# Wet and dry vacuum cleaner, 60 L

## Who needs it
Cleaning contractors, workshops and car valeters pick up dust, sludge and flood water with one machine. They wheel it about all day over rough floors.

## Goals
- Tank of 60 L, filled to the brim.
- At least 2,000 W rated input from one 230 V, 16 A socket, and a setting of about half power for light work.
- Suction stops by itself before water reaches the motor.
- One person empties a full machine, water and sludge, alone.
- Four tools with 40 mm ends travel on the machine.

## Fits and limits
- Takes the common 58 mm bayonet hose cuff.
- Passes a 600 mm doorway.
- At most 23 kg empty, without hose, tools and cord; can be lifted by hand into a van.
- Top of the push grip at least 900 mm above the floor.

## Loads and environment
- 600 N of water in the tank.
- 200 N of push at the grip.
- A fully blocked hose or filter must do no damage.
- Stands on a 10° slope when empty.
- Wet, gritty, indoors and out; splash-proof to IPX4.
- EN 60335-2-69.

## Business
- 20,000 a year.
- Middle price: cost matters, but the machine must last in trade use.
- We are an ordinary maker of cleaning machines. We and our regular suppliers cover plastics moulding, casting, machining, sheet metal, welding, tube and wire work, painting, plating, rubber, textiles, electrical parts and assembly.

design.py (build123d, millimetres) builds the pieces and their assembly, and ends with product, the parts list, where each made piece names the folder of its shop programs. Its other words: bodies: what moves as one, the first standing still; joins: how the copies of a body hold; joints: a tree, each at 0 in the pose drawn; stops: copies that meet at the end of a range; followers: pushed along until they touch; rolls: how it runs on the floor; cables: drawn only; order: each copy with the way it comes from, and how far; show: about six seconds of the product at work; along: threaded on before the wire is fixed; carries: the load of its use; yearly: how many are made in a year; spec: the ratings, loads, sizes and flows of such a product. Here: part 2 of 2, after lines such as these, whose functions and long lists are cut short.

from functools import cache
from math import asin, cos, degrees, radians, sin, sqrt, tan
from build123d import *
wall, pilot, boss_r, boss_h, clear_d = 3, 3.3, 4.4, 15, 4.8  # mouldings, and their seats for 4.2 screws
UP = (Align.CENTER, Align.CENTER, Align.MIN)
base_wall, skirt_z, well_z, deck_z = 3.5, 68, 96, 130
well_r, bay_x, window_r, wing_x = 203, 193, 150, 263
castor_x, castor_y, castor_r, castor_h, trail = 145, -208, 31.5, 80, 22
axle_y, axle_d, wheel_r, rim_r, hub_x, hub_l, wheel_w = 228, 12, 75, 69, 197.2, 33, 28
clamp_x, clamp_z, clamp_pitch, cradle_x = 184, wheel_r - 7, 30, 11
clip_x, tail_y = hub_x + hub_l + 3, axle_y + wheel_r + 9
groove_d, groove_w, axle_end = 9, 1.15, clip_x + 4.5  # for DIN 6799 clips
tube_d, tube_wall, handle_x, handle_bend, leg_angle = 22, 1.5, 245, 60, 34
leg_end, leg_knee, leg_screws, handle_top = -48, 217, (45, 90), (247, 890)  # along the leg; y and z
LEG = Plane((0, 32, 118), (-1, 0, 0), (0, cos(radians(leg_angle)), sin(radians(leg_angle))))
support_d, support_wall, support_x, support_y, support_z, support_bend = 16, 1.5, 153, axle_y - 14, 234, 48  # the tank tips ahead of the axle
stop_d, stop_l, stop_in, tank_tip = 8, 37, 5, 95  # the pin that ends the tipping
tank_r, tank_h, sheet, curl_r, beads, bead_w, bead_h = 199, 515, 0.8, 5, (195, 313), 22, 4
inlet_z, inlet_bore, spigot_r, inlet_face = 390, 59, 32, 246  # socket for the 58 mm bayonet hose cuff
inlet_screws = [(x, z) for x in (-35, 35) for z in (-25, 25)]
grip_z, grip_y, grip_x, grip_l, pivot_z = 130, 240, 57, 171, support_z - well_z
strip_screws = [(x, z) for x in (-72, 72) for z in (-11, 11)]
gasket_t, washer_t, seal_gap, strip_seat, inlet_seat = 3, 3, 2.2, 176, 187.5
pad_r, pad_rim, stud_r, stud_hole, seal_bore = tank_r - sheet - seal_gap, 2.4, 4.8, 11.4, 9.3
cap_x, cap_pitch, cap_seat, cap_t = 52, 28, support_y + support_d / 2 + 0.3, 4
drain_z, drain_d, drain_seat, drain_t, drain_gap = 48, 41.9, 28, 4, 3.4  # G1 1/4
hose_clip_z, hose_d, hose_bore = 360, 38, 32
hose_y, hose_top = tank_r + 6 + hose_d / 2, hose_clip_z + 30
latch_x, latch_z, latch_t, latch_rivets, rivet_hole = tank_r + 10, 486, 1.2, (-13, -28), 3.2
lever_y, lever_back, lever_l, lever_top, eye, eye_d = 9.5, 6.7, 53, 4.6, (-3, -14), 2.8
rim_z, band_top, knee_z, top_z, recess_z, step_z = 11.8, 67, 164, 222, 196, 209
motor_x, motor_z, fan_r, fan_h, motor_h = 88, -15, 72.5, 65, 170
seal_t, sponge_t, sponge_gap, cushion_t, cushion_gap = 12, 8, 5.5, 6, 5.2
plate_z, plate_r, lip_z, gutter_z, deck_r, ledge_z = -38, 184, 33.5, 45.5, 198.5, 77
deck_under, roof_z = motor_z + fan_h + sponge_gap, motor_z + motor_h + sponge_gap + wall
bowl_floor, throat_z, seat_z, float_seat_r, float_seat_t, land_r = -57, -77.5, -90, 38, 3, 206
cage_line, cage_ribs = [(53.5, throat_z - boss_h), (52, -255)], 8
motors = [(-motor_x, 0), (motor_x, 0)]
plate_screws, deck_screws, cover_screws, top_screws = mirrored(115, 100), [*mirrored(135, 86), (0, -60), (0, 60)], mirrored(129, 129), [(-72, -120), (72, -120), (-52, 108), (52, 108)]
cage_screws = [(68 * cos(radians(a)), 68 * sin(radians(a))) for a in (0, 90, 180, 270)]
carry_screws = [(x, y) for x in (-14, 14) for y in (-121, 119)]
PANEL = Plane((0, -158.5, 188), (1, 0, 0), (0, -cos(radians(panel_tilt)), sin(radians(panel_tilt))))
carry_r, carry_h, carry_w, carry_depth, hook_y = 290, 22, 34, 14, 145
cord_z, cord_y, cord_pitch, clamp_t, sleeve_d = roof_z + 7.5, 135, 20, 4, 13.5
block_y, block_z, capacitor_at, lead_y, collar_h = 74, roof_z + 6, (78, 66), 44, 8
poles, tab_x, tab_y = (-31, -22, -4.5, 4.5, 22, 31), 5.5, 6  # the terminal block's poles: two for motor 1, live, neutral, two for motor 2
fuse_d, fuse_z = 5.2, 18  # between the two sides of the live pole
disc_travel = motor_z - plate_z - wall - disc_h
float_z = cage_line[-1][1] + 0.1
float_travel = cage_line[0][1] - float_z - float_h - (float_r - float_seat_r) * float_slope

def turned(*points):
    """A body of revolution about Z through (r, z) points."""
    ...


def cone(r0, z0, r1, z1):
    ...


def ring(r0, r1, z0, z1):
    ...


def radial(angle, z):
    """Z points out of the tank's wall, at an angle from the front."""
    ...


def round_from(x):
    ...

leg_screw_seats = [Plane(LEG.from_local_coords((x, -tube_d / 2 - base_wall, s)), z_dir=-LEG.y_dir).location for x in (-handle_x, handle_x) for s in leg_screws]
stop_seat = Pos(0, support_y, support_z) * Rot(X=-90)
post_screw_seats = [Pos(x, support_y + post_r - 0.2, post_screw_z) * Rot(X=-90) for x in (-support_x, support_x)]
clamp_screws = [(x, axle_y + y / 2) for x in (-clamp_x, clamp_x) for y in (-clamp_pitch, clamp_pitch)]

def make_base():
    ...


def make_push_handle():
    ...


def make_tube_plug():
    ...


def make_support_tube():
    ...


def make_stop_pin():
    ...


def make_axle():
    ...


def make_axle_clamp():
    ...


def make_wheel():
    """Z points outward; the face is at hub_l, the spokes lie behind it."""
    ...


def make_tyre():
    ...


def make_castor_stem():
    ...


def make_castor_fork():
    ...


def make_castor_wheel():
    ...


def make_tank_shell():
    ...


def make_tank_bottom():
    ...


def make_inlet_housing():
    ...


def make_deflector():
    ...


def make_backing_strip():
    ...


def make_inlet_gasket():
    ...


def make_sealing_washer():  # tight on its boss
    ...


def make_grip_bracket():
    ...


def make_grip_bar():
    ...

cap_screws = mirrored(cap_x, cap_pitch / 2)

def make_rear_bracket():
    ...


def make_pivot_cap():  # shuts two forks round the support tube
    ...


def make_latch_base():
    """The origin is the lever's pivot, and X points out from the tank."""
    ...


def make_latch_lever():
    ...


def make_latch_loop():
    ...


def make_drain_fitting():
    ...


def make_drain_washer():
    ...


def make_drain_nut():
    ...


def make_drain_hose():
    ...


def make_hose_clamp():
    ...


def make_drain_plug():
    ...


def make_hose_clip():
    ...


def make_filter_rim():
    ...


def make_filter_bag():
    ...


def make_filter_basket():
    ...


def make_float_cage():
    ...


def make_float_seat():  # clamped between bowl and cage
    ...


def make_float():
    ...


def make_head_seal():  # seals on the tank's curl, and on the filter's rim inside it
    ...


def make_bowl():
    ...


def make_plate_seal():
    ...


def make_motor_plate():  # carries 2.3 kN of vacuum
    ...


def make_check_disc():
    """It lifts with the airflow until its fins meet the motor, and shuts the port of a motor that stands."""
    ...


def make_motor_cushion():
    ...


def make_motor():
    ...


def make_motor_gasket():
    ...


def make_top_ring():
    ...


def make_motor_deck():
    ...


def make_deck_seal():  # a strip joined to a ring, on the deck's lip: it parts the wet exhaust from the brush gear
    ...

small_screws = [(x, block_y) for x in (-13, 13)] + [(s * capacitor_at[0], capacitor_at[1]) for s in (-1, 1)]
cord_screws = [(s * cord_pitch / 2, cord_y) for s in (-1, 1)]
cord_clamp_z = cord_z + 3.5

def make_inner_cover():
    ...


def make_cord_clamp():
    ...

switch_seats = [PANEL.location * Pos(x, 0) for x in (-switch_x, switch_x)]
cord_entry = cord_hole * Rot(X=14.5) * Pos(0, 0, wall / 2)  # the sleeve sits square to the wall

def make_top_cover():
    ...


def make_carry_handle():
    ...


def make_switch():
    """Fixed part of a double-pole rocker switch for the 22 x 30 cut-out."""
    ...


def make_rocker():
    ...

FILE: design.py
def make_terminal_block():
    with BuildPart() as p:
        Box(2 * poles[-1] + 8, 22, 4, align=UP)
        with Locations(*[(x, 0) for x in poles]):
            Box(7, 22, 16, align=UP)
        with Locations((poles[2], 0, fuse_z)):  # clips for the fuse
            Box(7, 22, 5.2)
            Box(4.6, 22, 6, align=UP, mode=Mode.SUBTRACT)
            Cylinder(fuse_d / 2, 22, rotation=(90, 0, 0), mode=Mode.SUBTRACT)
        with Locations((-13, 0), (13, 0)):
            Hole(2.2)
    return p.part


def make_fuse():
    return cone(fuse_d / 2, -10, fuse_d / 2, 10)


def make_capacitor():
    with BuildPart() as p:
        Box(12, 16, 3, align=UP)
        Hole(2.2)
        with Locations((0, 13)):
            Box(30, 12, 22, align=UP)
    return p.part

def make_cord_sleeve():
    r = sleeve_d / 2 + 0.25
    return turned((4.5, -7), (r - 0.5, -7), (r + 1, -wall), (r, -wall), (r, 0), (r + 3, 0), (r + 3, 3), (r, 5), (5.5, 42), (4.5, 42))


def make_plug():
    with BuildPart() as p:
        add(turned((0, 0), (18.4, 0), (18.4, 20), (12, 40), (6, 58), (0, 58)))
        with GridLocations(19, 0, 2, 1):
            add(cone(2.4, -19, 2.4, 0))
    return p.part


# Standard parts

def make_screw(d, length):
    with BuildPart() as p:
        add(turned((0, -length), (0.1 * d, -length), (d / 2, 0.8 * d - length), (d / 2, 0), (0.95 * d, 0), (0.95 * d, 0.48 * d), (0.62 * d, 0.83 * d), (0, 0.83 * d)))
        with Locations((0, 0, 0.83 * d)), PolarLocations(0, 2, angular_range=180):
            Box(d, 0.2 * d, d, mode=Mode.SUBTRACT)
    return p.part


def make_rivet(grip):
    return turned((0, 1.8), (1.8, 1.2), (2.6, 0), (1.5, 0), (1.5, -grip), (2.6, -grip), (1.8, -grip - 1.2), (0, -grip - 1.8))


def make_lock_nut():
    with BuildPart() as p:
        with BuildSketch():
            RegularPolygon(8, 6, major_radius=False)
        extrude(amount=8.4)
        Cylinder(7.5, 11.4, align=UP)
        Hole(5)
    return p.part


def make_e_clip():
    with BuildPart() as p:
        add(ring(groove_d / 2, 9.25, 0, 1.1))
        Box(10, 7.6, 3, align=(Align.MIN, Align.CENTER, Align.CENTER), mode=Mode.SUBTRACT)
    return p.part


TANK, HEAD = Pos(0, 0, well_z), Pos(0, 0, well_z + tank_h)
INLET, GRIP, REAR = (TANK * radial(a, z) for a, z in ((0, inlet_z), (0, grip_z), (180, pivot_z)))
DRAIN = TANK * radial(180, drain_z) * Pos(0, 0, tank_r + 1 + drain_gap)
FLIP = Rot(X=180)
latches = [TANK * Rot(Z=a) * Pos(latch_x, 0, latch_z) for a in (0, 180)]
hubs = [Pos(0, axle_y, wheel_r) * Rot(Y=a) for a in (90, -90)]
castors = [Pos(x, castor_y, castor_h) for x in (castor_x, -castor_x)]
castor_axles = [c * Pos(0, trail, castor_r - castor_h) * Rot(Y=90) for c in castors]
plug_at = Pos(-260, 400, 18.4) * Rot(Z=90) * Rot(X=90)


def in_head(points, z):
    return [HEAD * Pos(x, y, z) for x, y in points]


if __name__ == "__main__":
    screw, long_screw = make_screw(4.2, 16), make_screw(4.8, 22)
    assembly = Compound(children=[
        Pos() * make_base(),  # Base-1
        Pos() * make_push_handle(),  # Push handle-1
        *[LEG.location * Pos(x, 0, leg_end) * make_tube_plug() for x in (-handle_x, handle_x)],  # Tube plug
        Pos() * make_support_tube(),  # Support tube-1
        stop_seat * Pos(0, 0, -stop_in) * make_stop_pin(),  # Stop pin-1
        hubs[0] * make_axle(),  # Axle-1
        *[Pos(x, axle_y, clamp_z) * make_axle_clamp() for x in (-clamp_x, clamp_x)],  # Axle clamp
        *[h * Pos(0, 0, hub_x) * make_wheel() for h in hubs],  # Wheel
        *[h * Pos(0, 0, hub_x) * make_tyre() for h in hubs],  # Tyre
        *[h * Pos(0, 0, clip_x - 2.5) * ring(6.5, 12, 0, 2.5) for h in hubs],  # Axle washer
        *[h * Pos(0, 0, clip_x) * make_e_clip() for h in hubs],  # Axle clip
        *[c * make_castor_stem() for c in castors],  # Castor stem
        *[c * make_castor_fork() for c in castors],  # Castor fork
        *[c * make_castor_wheel() for c in castor_axles],  # Castor wheel
        *[c * Pos(0, 0, well_z - castor_h) * ring(5.25, 15, 0, 2.5) for c in castors],  # Castor washer
        *[c * Pos(0, 0, well_z - castor_h + 2.5) * make_lock_nut() for c in castors],  # Castor nut
        *[s * screw for s in leg_screw_seats + post_screw_seats],  # Tube screw
        *[Pos(x, y, clamp_z - base_wall) * FLIP * screw for x, y in clamp_screws],  # Clamp screw
        TANK * make_tank_shell(),  # Tank shell-1
        TANK * make_tank_bottom(),  # Tank bottom-1
        INLET * make_inlet_housing(),  # Inlet housing-1
        INLET * make_deflector(),  # Deflector-1
        INLET * make_inlet_gasket(),  # Inlet gasket-1
        *[GRIP * Rot(Z=a) * make_grip_bracket() for a in (0, 180)],  # Grip bracket
        GRIP * Pos(0, 0, grip_y) * Rot(Y=90) * make_grip_bar(),  # Grip bar-1
        REAR * make_rear_bracket(),  # Rear bracket-1
        *[REAR * Pos(x, 0, cap_seat) * make_pivot_cap() for x in (-cap_x, cap_x)],  # Pivot cap
        *[REAR * Pos(x, z, cap_seat + cap_t) * screw for x, z in cap_screws],  # Cap screw
        *[f * make_backing_strip() for f in (GRIP, REAR)],  # Backing strip
        *[f * Pos(0, z) * Rot(Y=round_from(x + x / 100)) * Pos(0, 0, pad_r - 0.1) * make_sealing_washer() for f in (GRIP, REAR) for x, z in strip_screws],  # Sealing washer
        *[INLET * Pos(x, z, inlet_seat) * FLIP * long_screw for x, z in inlet_screws],  # Tank screw
        *[f * Pos(x, z, strip_seat) * FLIP * long_screw for f in (GRIP, REAR) for x, z in strip_screws],  # Tank screw
        *[f * make_latch_base() for f in latches],  # Latch base
        *[f * make_latch_lever() for f in latches],  # Latch lever
        *[f * make_latch_loop() for f in latches],  # Latch loop
        *[f * Pos(0, -lever_y - 0.1) * Rot(X=90) * make_rivet(2 * lever_y + 0.2) for f in latches],  # Latch pin
        *[f * Pos(tank_r - latch_x + latch_t, 0, z) * Rot(Y=90) * make_rivet(latch_t + sheet) for f in latches for z in latch_rivets],  # Latch rivet
        DRAIN * make_drain_fitting(),  # Drain fitting-1
        *[DRAIN * FLIP * Pos(0, 0, z + (drain_gap - drain_t) / 2) * make_drain_washer() for z in (0, drain_gap + sheet)],  # Drain washer
        DRAIN * FLIP * Pos(0, 0, 2 * drain_gap + sheet) * make_drain_nut(),  # Drain nut-1
        TANK * make_drain_hose(),  # Drain hose-1
        DRAIN * Pos(0, 0, 14) * make_hose_clamp(),  # Hose clamp-1
        TANK * Pos(0, hose_y, hose_top) * make_drain_plug(),  # Drain plug-1
        TANK * radial(180, hose_clip_z) * make_hose_clip(),  # Hose clip-1
        TANK * radial(180, hose_clip_z) * Pos(0, 0, tank_r + 3) * make_rivet(3 + sheet),  # Clip rivet-1
        HEAD * make_filter_rim(),  # Filter rim-1
        HEAD * make_filter_bag(),  # Filter bag-1
        HEAD * make_filter_basket(),  # Filter basket-1
        HEAD * make_float_cage(),  # Float cage-1
        HEAD * Pos(0, 0, float_z) * make_float(),  # Float-1
        HEAD * Pos(0, 0, cage_line[0][1]) * make_float_seat(),  # Float seat-1
        HEAD * make_bowl(),  # Bowl-1
        HEAD * Pos(0, 0, rim_z - wall - seal_t) * make_head_seal(),  # Head seal-1
        HEAD * Pos(0, 0, plate_z - 3.5) * make_plate_seal(),  # Plate seal-1
        HEAD * make_motor_plate(),  # Motor plate-1
        *[m * make_check_disc() for m in in_head(motors, plate_z + wall)],  # Check disc
        *[m * make_motor_cushion() for m in in_head(motors, motor_z - cushion_t)],  # Motor cushion
        *[m * make_motor() for m in in_head(motors, motor_z)],  # Motor
        *[m * make_motor_gasket() for m in in_head(motors, deck_under - sponge_t)],  # Motor gasket
        HEAD * make_motor_deck(),  # Motor deck-1
        HEAD * make_deck_seal(),  # Deck seal-1
        *[m * make_top_ring() for m in in_head(motors, roof_z - wall - sponge_t)],  # Top ring
        HEAD * make_inner_cover(),  # Inner cover-1
        HEAD * Pos(0, block_y, block_z) * make_terminal_block(),  # Terminal block-1
        HEAD * Pos(poles[2], block_y, block_z + fuse_z) * Rot(X=90) * make_fuse(),  # Fuse-1
        *[m * make_capacitor() for m in in_head(small_screws[2:], block_z)],  # Capacitor
        HEAD * Pos(0, cord_y, cord_clamp_z) * make_cord_clamp(),  # Cord clamp-1
        HEAD * make_top_cover(),  # Top cover-1
        HEAD * Pos(0, 0, top_z) * make_carry_handle(),  # Carry handle-1
        *[HEAD * s * make_switch() for s in switch_seats],  # Switch
        *[HEAD * s * make_rocker() for s in switch_seats],  # Rocker
        HEAD * cord_entry * make_cord_sleeve(),  # Cord sleeve-1
        plug_at * make_plug(),  # Mains plug-1
        *[s * screw for s in in_head(plate_screws, plate_z + wall)],  # Plate screw
        *[s * screw for s in in_head(deck_screws, deck_under + wall)],  # Deck screw
        *[s * screw for s in in_head(cover_screws, ledge_z)],  # Cover screw
        *[s * screw for s in in_head(small_screws[:2], block_z + 4) + in_head(small_screws[2:], block_z + 3) + in_head(cord_screws, cord_clamp_z + clamp_t)],  # Wiring screw
        *[s * screw for s in in_head(top_screws, roof_z + boss_h + wall)],  # Top screw
        *[s * FLIP * screw for s in in_head(carry_screws, top_z - boss_h - wall)],  # Handle screw
        *[s * FLIP * screw for s in in_head(cage_screws, cage_line[0][1] - wall)],  # Cage screw
    ])

dark, grey, light, steel, black = "#7d8288 plastic", "#a5a9ae plastic", "#dcdee0 plastic", "stainless steel", "black rubber"


def made(name, material, finish, **more):
    return {name: {"folder": name.lower().replace(" ", "_"), "material": material, "finish": finish, **more}}


def bought(what, *names, **more):
    return {name: {"bought": what, **more} for name in names}


def copies(name, first=1, last=2):
    return [f"{name}-{k}" for k in range(first, last + 1)]


def put_inside(names, way, travel=120):
    """Lowered into the tank, then moved to its wall."""
    return {"put": [names] if isinstance(names, str) else names, "path": [[travel * v for v in way], [0, 0, 520]]}


def put(names, way, travel=40):
    return {"put": [names] if isinstance(names, str) else names, "from": list(way), "travel": travel}


pieces = {
    **made("Base", "PP", dark), **made("Axle clamp", "PP", dark), **made("Wheel", "PP", grey), **made("Tyre", "TPE", black),

    **made("Push handle", "mild steel S235", "chrome"), **made("Support tube", "mild steel S235", "chrome"), **made("Grip bar", "mild steel S235", "chrome"),
    **made("Axle", "free-cutting steel 11SMnPb30", "zinc steel"), **made("Stop pin", "mild steel S235", "chrome"),
    **made("Tank shell", "stainless steel 304", steel, set=True), **made("Tank bottom", "stainless steel 304", steel),
    **made("Inlet housing", "PP", dark), **made("Deflector", "PP", dark), **made("Inlet gasket", "foam", black),
    **made("Grip bracket", "PP", dark), **made("Rear bracket", "PA6-GF30", dark), **made("Pivot cap", "PA6-GF30", dark), **made("Backing strip", "PP", dark), **made("Sealing washer", "rubber EPDM", black),
    **made("Latch base", "stainless steel 304", steel), **made("Latch lever", "stainless steel 304", steel), **made("Latch loop", "stainless spring steel 301", steel, flexible=True),
    **made("Drain washer", "rubber EPDM", black), **made("Drain plug", "rubber EPDM", black),
    **made("Filter rim", "PP", dark), **made("Filter bag", "felt", "white felt"), **made("Filter basket", "PP", dark),
    **made("Float cage", "PP", dark), **made("Float", "HDPE", "white plastic"), **made("Float seat", "rubber EPDM", black),

    **made("Bowl", "PP V0", dark), **made("Head seal", "foam", black), **made("Plate seal", "foam", black), **made("Motor plate", "PA6-GF30 V0", dark), **made("Check disc", "PP", grey),
    **made("Motor cushion", "rubber EPDM", black), **made("Motor gasket", "foam", black), **made("Top ring", "foam", black),
    **made("Motor deck", "PP V0", dark), **made("Inner cover", "PP V0", grey), **made("Cord clamp", "PA6-GF30 V0", dark),
    **made("Top cover", "ABS V0", light), **made("Carry handle", "PA6-GF30", dark),
    **bought("swivel castor 63 mm, M10 x 35 stem, 50 kg", "Castor stem", finish="zinc steel", material="steel", grams=60, threads=[{"male": True, "d": 10, "pitch": 1.5, "from": [0, 0, 0], "to": [0, 0, 35]}]),
    **bought("swivel castor 63 mm, M10 x 35 stem, 50 kg", "Castor fork", finish="zinc steel", material="steel", grams=110),
    **bought("swivel castor 63 mm, M10 x 35 stem, 50 kg", "Castor wheel", finish=grey, material="PP", grams=80),
    **bought("ribbed end plug for tube 22 x 1.5", "Tube plug", finish="black plastic", material="LDPE", grams=2, flexible=True),
    **bought("large washer ISO 7093 10.5 x 30 x 2.5", "Castor washer", finish="zinc steel", material="steel", grams=12), **bought("ISO7040 M10", "Castor nut"), **bought("ISO7089 M12", "Axle washer"), **bought("DIN6799 9", "Axle clip"),
    **bought("TAPPING 4.2x16", "Tube screw", "Clamp screw", "Cap screw", "Wiring screw", "Top screw", "Handle screw"),
    **bought("TAPPING 4.2x16", "Cage screw", "Plate screw", "Deck screw", "Cover screw", material="stainless steel 304"), **bought("TAPPING 4.8x22", "Tank screw", material="stainless steel 304"),
    **bought("RIVET 3x19.2", "Latch pin", material="stainless steel 304"), **bought("RIVET 3x2", "Latch rivet", material="stainless steel 304"), **bought("RIVET 3x3.8", "Clip rivet", material="stainless steel 304"),  # pin and clip rivet are shouldered
    **bought("tank fitting G1 1/4 with 32 mm hose tail", "Drain fitting", finish=dark, material="PP", grams=28, threads=[{"male": True, "d": drain_d, "pitch": 2.309, "from": [0, 0, 0], "to": [0, 0, -20]}]),
    **bought("flanged back nut G1 1/4", "Drain nut", finish=dark, material="PP", grams=8, threads=[{"male": False, "d": drain_d, "pitch": 2.309, "from": [0, 0, 0], "to": [0, 0, 10]}]),
    **bought("corrugated drain hose 32 x 38", "Drain hose", finish=black, material="rubber EPDM", grams=130), **bought("ear hose clamp 38 mm", "Hose clamp", finish=steel, material="stainless steel 304", grams=4),
    **bought("snap-in pipe clip 38 mm", "Hose clip", finish=dark, material="PA6", grams=6),
    **bought("EPDM sponge strip 10 x 8", "Deck seal", finish=black, material="foam", grams=14),
    **bought("bypass vacuum motor 230 V 1100 W, class II, with fan and thermal cut-out", "Motor", finish="zinc steel", material="steel", grams=2200),
    **bought("splash-proof double-pole rocker switch 250 V 16 A, 22 x 30", "Switch", finish="black plastic", material="PA6", grams=10),
    **bought("splash-proof double-pole rocker switch 250 V 16 A, 22 x 30", "Rocker", finish=grey, material="PA6", grams=3),
    **bought("terminal block 6-pole 250 V 16 A, live pole fused", "Terminal block", finish="white plastic", material="PA6", grams=28),
    **bought("ceramic fuse 5 x 20 T 12.5 A H 250 V, breaks 1500 A", "Fuse", finish="white plastic", material="ceramic", grams=1),
    **bought("suppression capacitor X2 0.33 uF 275 V with lug", "Capacitor", finish="yellow plastic", material="PBT", grams=10),
    **bought("cord sleeve for 9 mm cord", "Cord sleeve", finish=black, material="rubber", grams=5),
    **bought("mains plug CEE 7/17 250 V 16 A on 8 m of cord H07RN-F 2 x 1.5 mm2", "Mains plug", finish="black plastic", material="PVC", grams=50),
}

above, below, left, right, front, behind = (0, 0, 1), (0, 0, -1), (-1, 0, 0), (1, 0, 0), (0, -1, 0), (0, 1, 0)
sides = ((1, right), (2, left))


def spot(place, x=0, y=0, z=0):
    return list((place * Pos(x, y, z)).position)


def hinge(name, on, place, axis, **more):
    return {"name": name, "type": "hinge", "on": on, "moves": name, "at": spot(place), "axis": list(axis), **more}


def slide(name, on, place, travel, **more):
    return {"name": name, "type": "slide", "on": on, "moves": name, "at": spot(place), "axis": above, "range": [0, travel], **more}


def lead(*points, finish, d=2.5):
    """A wire in the head through (point, direction) pairs."""
    return {"d": d, "finish": finish, "through": [["head", spot(HEAD, *at), list(way)] for at, way in points]}


def pole(k, way, rise=0):
    return poles[k], block_y + 11 * way, block_z + 9 + rise


brown, blue = "brown plastic", "blue plastic"
wiring = [lead(((x, cord_y - 12, cord_z), front), (pole(k, 1), front), finish=colour) for x, k, colour in ((-2, 2, brown), (2, 3, blue))]
for s, seat, ends in ((-1, switch_seats[0], (0, 1)), (1, switch_seats[1], (5, 4))):
    for side, mains, k, colour in ((1, 2, ends[0], brown), (-1, 3, ends[1], blue)):
        for end, source in ((1, mains), (-1, k)):  # each pole of the mains to the switch, and back to its motor's terminal; the leads run beside the trap
            x, z = s * (47 + 2 * side), roof_z + 13 + 2 * end
            wiring.append(lead((pole(source, -1, 2), front), ((x, 32, z), front), ((x, -85, z), front), (spot(seat, s * side * tab_x, end * tab_y, -29), PANEL.z_dir), finish=colour))
        hole, brush_z = (s * 2.5, lead_y - 2 * side), motor_z + fan_h + 62
        wiring.append(lead((pole(k, -1, -1), front), ((*hole, roof_z + collar_h), below), ((*hole, roof_z - 30), below), ((s * 28, 12 - 36 * side, brush_z), (s, -side, 0)), ((s * (motor_x - 10), -47 * side, brush_z), (s, 0, 0)), finish=colour))
        y = 13 - 3 * side
        wiring.append(lead((pole(k, 1, 3), behind), ((s * 45, block_y + y + 6, block_z + 14), (s, 0, 0)), ((s * (capacitor_at[0] - 15), capacitor_at[1] + y, block_z + 12), (s, 0, 0)), d=1.5, finish=colour))
cord = [lead(((0, cord_y - 12, cord_z), behind), (spot(cord_entry), cord_entry.z_axis.direction), (spot(cord_entry, z=42), cord_entry.z_axis.direction), d=9, finish=black),
        {"d": 9, "finish": black, "through": [["head", spot(HEAD * cord_entry, z=42), list(cord_entry.z_axis.direction)], ["trolley", [-60, 390, 420], below], ["trolley", spot(plug_at, z=58), left]]}]

tank_copies = ["Tank shell-1", "Tank bottom-1", "Inlet housing-1", "Deflector-1", "Inlet gasket-1", "Grip bar-1", "Rear bracket-1", "Drain fitting-1", "Drain nut-1", "Drain hose-1", "Hose clamp-1", "Hose clip-1", "Clip rivet-1",
               *[c for n in ("Grip bracket", "Pivot cap", "Backing strip", "Latch base", "Latch pin", "Drain washer") for c in copies(n)], *copies("Sealing washer", 1, 8), *copies("Tank screw", 1, 12), *copies("Latch rivet", 1, 4), *copies("Cap screw", 1, 4)]
filter_copies = ["Filter rim-1", "Filter bag-1", "Filter basket-1"]
head_copies = ["Bowl-1", "Head seal-1", "Float cage-1", "Float seat-1", "Plate seal-1", "Motor plate-1", "Motor deck-1", "Deck seal-1", "Inner cover-1", "Terminal block-1", "Fuse-1", "Cord clamp-1", "Top cover-1", "Carry handle-1", "Cord sleeve-1", *copies("Wiring screw", 1, 6), *copies("Deck screw", 1, 6),
               *[c for n in ("Motor cushion", "Motor", "Motor gasket", "Top ring", "Capacitor", "Switch") for c in copies(n)], *[c for n in ("Plate", "Cover", "Top", "Handle", "Cage") for c in copies(n + " screw", 1, 4)]]
bodies = {"trolley": ["Base-1"], "tank": tank_copies, "filter": filter_copies, "head": head_copies, "float": ["Float-1"], "plug": ["Drain plug-1"]}
lever_open, loop_open, head_lift, filter_lift, rocker_on = 97.5, -135, 320, 290, -17
unlatched, running, stopped = {"lever 1": lever_open, "lever 2": lever_open}, {"check 1": disc_travel, "check 2": disc_travel}, {"check 1": 0, "check 2": 0}
joints = [
    {**hinge("tip", "trolley", Pos(0, support_y, support_z), left, range=[0, tank_tip], after={"lift": head_lift, "filter": filter_lift}, holds_by="hand"), "moves": "tank"},
    {**slide("lift", "tank", HEAD, head_lift, after=unlatched, comes_out=True, holds_by="hand"), "moves": "head"},
    slide("filter", "tank", HEAD, filter_lift, after={"lift": head_lift}, comes_out=True, holds_by="hand"),  # the filter stays out for wet work
    slide("float", "head", HEAD * Pos(0, 0, seat_z), float_travel, holds_by="load"),
    slide("plug", "tank", TANK * Pos(0, hose_y, hose_top), 25, comes_out=True, holds_by=["Drain plug-1", "Drain hose-1"]),  # the hose is then unclipped and bent down to the floor
]
for i, (k, out) in enumerate(sides):
    bodies |= {f"lever {k}": [f"Latch lever-{k}"], f"loop {k}": [f"Latch loop-{k}"], f"rocker {k}": [f"Rocker-{k}"], f"wheel {k}": [f"Wheel-{k}", f"Tyre-{k}"], f"swivel {k}": [f"Castor fork-{k}"], f"castor {k}": [f"Castor wheel-{k}"], f"check {k}": [f"Check disc-{k}"]}
    joints += [
        hinge(f"lever {k}", "tank", latches[i], (0, -out[0], 0), range=[0, lever_open], holds_by="hand"),  # shut, the squeezed seal holds it 2 mm past centre
        hinge(f"loop {k}", f"lever {k}", latches[i] * Pos(eye[0], 0, eye[1]), (0, -out[0], 0), range=[loop_open, 0]),
        hinge(f"rocker {k}", "head", HEAD * switch_seats[i] * Pos(0, 0, 3), left, range=[rocker_on, 0], holds_by=[f"Rocker-{k}", f"Switch-{k}"]),
        slide(f"check {k}", "head", HEAD * Pos(*motors[i], plate_z + wall), disc_travel, holds_by="load"),
        hinge(f"wheel {k}", "trolley", hubs[i] * Pos(0, 0, hub_x), right), hinge(f"swivel {k}", "trolley", castors[i], above), hinge(f"castor {k}", f"swivel {k}", castor_axles[i], right),
    ]

trolley_steps = [
    put("Base-1", above), *[put([f"Castor {n}-{k}" for n in ("stem", "fork", "wheel")], below, 60) for k in (1, 2)], put(copies("Castor washer"), above), put(copies("Castor nut"), above),
    {"group": "handle", "steps": [put("Push handle-1", above), put(copies("Tube plug"), -LEG.z_dir)]}, put("@handle", LEG.z_dir, 260), put(copies("Tube screw", 1, 4), -LEG.y_dir, 70),
    {"group": "axle", "steps": [put("Axle-1", above), *[step for k, out in sides for step in (
        {"group": f"wheel {k}", "steps": [put(f"Wheel-{k}", out), {"put": [f"Tyre-{k}"], "in_place": "poured"}]},  # the tyre is injected round the wheel
        put(f"@wheel {k}", out, 60), put(f"Axle washer-{k}", out), put(f"Axle clip-{k}", (0, 0, out[0])))]]},
    put("@axle", below, 120), put(copies("Axle clamp"), below), put(copies("Clamp screw", 1, 4), below),
]
tank_steps = [
    put("Tank bottom-1", above), put("Tank shell-1", above),
    *[step for k, out in sides for step in (put(f"Latch base-{k}", out), put(copies("Latch rivet", 2 * k - 1, 2 * k), out), put(f"Latch lever-{k}", out), put(f"Latch pin-{k}", (0, -out[0], 0)), put(f"Latch loop-{k}", out))],
    put("Inlet housing-1", front), put_inside("Inlet gasket-1", behind), put_inside("Deflector-1", behind), put_inside(copies("Tank screw", 1, 4), behind),
    {"group": "grip", "steps": [put("Grip bar-1", above), *[put(f"Grip bracket-{k}", out) for k, out in sides]]},
    put("@grip", front), put_inside(copies("Sealing washer", 1, 4), behind), put_inside("Backing strip-1", behind), put_inside(copies("Tank screw", 5, 8), behind),
    put("Drain washer-1", behind), put("Drain fitting-1", behind), put_inside("Drain washer-2", front, 20), put_inside("Drain nut-1", front, 14),
    put("Rear bracket-1", behind), put_inside(copies("Sealing washer", 5, 8), front), put_inside("Backing strip-2", front), put_inside(copies("Tank screw", 9, 12), front),
    put("Hose clip-1", behind), put("Clip rivet-1", behind),
    {"group": "support", "steps": [put("Support tube-1", above), put("Stop pin-1", behind)]}, put("@support", behind, 60), put(copies("Pivot cap"), behind), put(copies("Cap screw", 1, 4), behind),
    {"group": "hose", "steps": [put("Drain hose-1", above), put("Hose clamp-1", front), put("Drain plug-1", above)]}, put("@hose", behind, 80),
]
head_steps = [
    put("Bowl-1", above), put("Plate seal-1", above, 60), put("Motor plate-1", above, 60), put(copies("Plate screw", 1, 4), above),
    *[put(copies(n), above) for n in ("Check disc", "Motor cushion", "Motor")], put(copies("Motor gasket"), above, 120), put("Motor deck-1", above, 120), put(copies("Deck screw", 1, 6), above), put("Deck seal-1", above, 120),
    put(copies("Top ring"), above), put("Inner cover-1", above, 140), put(copies("Cover screw", 1, 4), above),
    put(["Terminal block-1", *copies("Capacitor"), "Cord clamp-1"], above), put(copies("Wiring screw", 1, 6), above), put("Fuse-1", above),
    {"group": "cover", "steps": [put("Top cover-1", above), put("Carry handle-1", above), put(copies("Handle screw", 1, 4), below), *[put([f"Switch-{k}", f"Rocker-{k}"], PANEL.z_dir) for k in (1, 2)], put("Cord sleeve-1", cord_entry.z_axis.direction)]},
    put("@cover", above, 120), put(copies("Top screw", 1, 4), above, 80),
    {"group": "cage", "steps": [put("Float cage-1", above), put("Float-1", above, 180)]}, put("Float seat-1", below), put("@cage", below), put(copies("Cage screw", 1, 4), below), put("Head seal-1", below, 60),
]

product = {
    "name": "Wet and dry vacuum cleaner", "yearly": 20000, "pieces": pieces, "bodies": bodies, "joints": joints, "cables": cord + wiring,
    "joins": [["Tank bottom-1", "Tank shell-1", "weld"], ["Tank bottom-1", "Tank shell-1", "crimp"],  # the skirt is seam welded to the wall all round, between rollers; then the foot is folded shut over its edge
              ["Stop pin-1", "Support tube-1", "weld"],
              ["Filter bag-1", "Filter rim-1", "sew"], ["Filter basket-1", "Filter rim-1", "rests"], ["Cord sleeve-1", "Top cover-1", "snap"], ["Fuse-1", "Terminal block-1", "snap"],
              ["Head seal-1", "Bowl-1", "press"],  # stretched on, and self-adhesive
              ["Drain hose-1", "Drain fitting-1", "press"], ["Hose clamp-1", "Drain hose-1", "crimp"], ["Drain hose-1", "Hose clip-1", "clamp"],
              *[join for k in (1, 2) for join in ([f"Tyre-{k}", f"Wheel-{k}", "overmould"], [f"Tube plug-{k}", "Push handle-1", "press"], [f"Axle clip-{k}", "Axle-1", "snap"], [f"Switch-{k}", "Top cover-1", "snap"])]],
    "stops": [{"joint": "float", "at": 0, "between": ["Float-1", "Float cage-1"]}, {"joint": "float", "at": float_travel, "between": ["Float-1", "Float seat-1"]}, {"joint": "lift", "at": 0, "between": ["Bowl-1", "Tank shell-1"]},
              {"joint": "tip", "at": 0, "between": ["Tank shell-1", "Base-1"]}, {"joint": "tip", "at": tank_tip, "between": ["Rear bracket-1", "Stop pin-1"]},
              *[{"joint": f"check {k}", "at": at, "between": [f"Check disc-{k}", other]} for k in (1, 2) for at, other in ((0, "Motor plate-1"), (disc_travel, f"Motor-{k}"))],
              *[{"joint": f"lever {k}", "at": at, "between": [f"Latch lever-{k}", other]} for k in (1, 2) for at, other in ((0, "Tank shell-1"), (lever_open, f"Latch base-{k}"))]],
    "followers": [{"joint": f"loop {k}", "between": [f"Latch loop-{k}", "Bowl-1", "Inner cover-1", "Tank shell-1"], "toward": 1} for k in (1, 2)],  # the hand lays the loop on and swings it off
    "rolls": {"along": front, "wheels": [[f"{name} {k}", f"{tread}-{k}"] for name, tread in (("wheel", "Tyre"), ("castor", "Castor wheel")) for k in (1, 2)]},
    "order": [*trolley_steps, {"group": "tank", "steps": tank_steps}, {"put": ["@tank"], "path": [[0, 0, 60], [0, -620, 0]]}, put(copies("Tube screw", 5, 6), behind),
              {"group": "filter", "steps": [put("Filter rim-1", above), put("Filter bag-1", below), put("Filter basket-1", above, 260)]}, put("@filter", above, filter_lift),
              {"group": "head", "steps": head_steps}, put("@head", above, 280), put("Mains plug-1", above)],
    "show": [{"move": {"rocker 1": rocker_on, "rocker 2": rocker_on, **running}, "seconds": 0.5}, {"move": {"roll": 300, "float": float_travel}, "seconds": 1.5}, {"move": {"rocker 1": 0, "rocker 2": 0, "float": 0, **stopped}, "seconds": 0.5},
             {"move": unlatched, "seconds": 1}, {"move": {"lift": head_lift}, "seconds": 1.5}],
    "carries": [{"on": ["Tank bottom-1"], "newtons": 600}],
    "spec": {"volts": 230, "watts": 2200, "ip": 24, "size": [2 * wing_x, None, handle_top[1] + tube_d / 2], "grams": 20800,
             "flows": [{"of": "air", "bar": 0.24, "in": spot(INLET, z=inlet_face - 30), "out": spot(HEAD, 0, 160, 12), "open": {"float": 0, **running}, "shut": {"float": float_travel, **running}, "bore": 50}],
             "loads": [{"on": "Push handle-1", "newtons": 200, "way": front, "at": [0, *handle_top]}, {"on": "Carry handle-1", "newtons": 200, "way": above, "at": spot(HEAD, z=top_z + carry_h)},
                       {"on": "Grip bar-1", "newtons": 320, "way": above, "at": spot(GRIP, z=grip_y)}]},
}
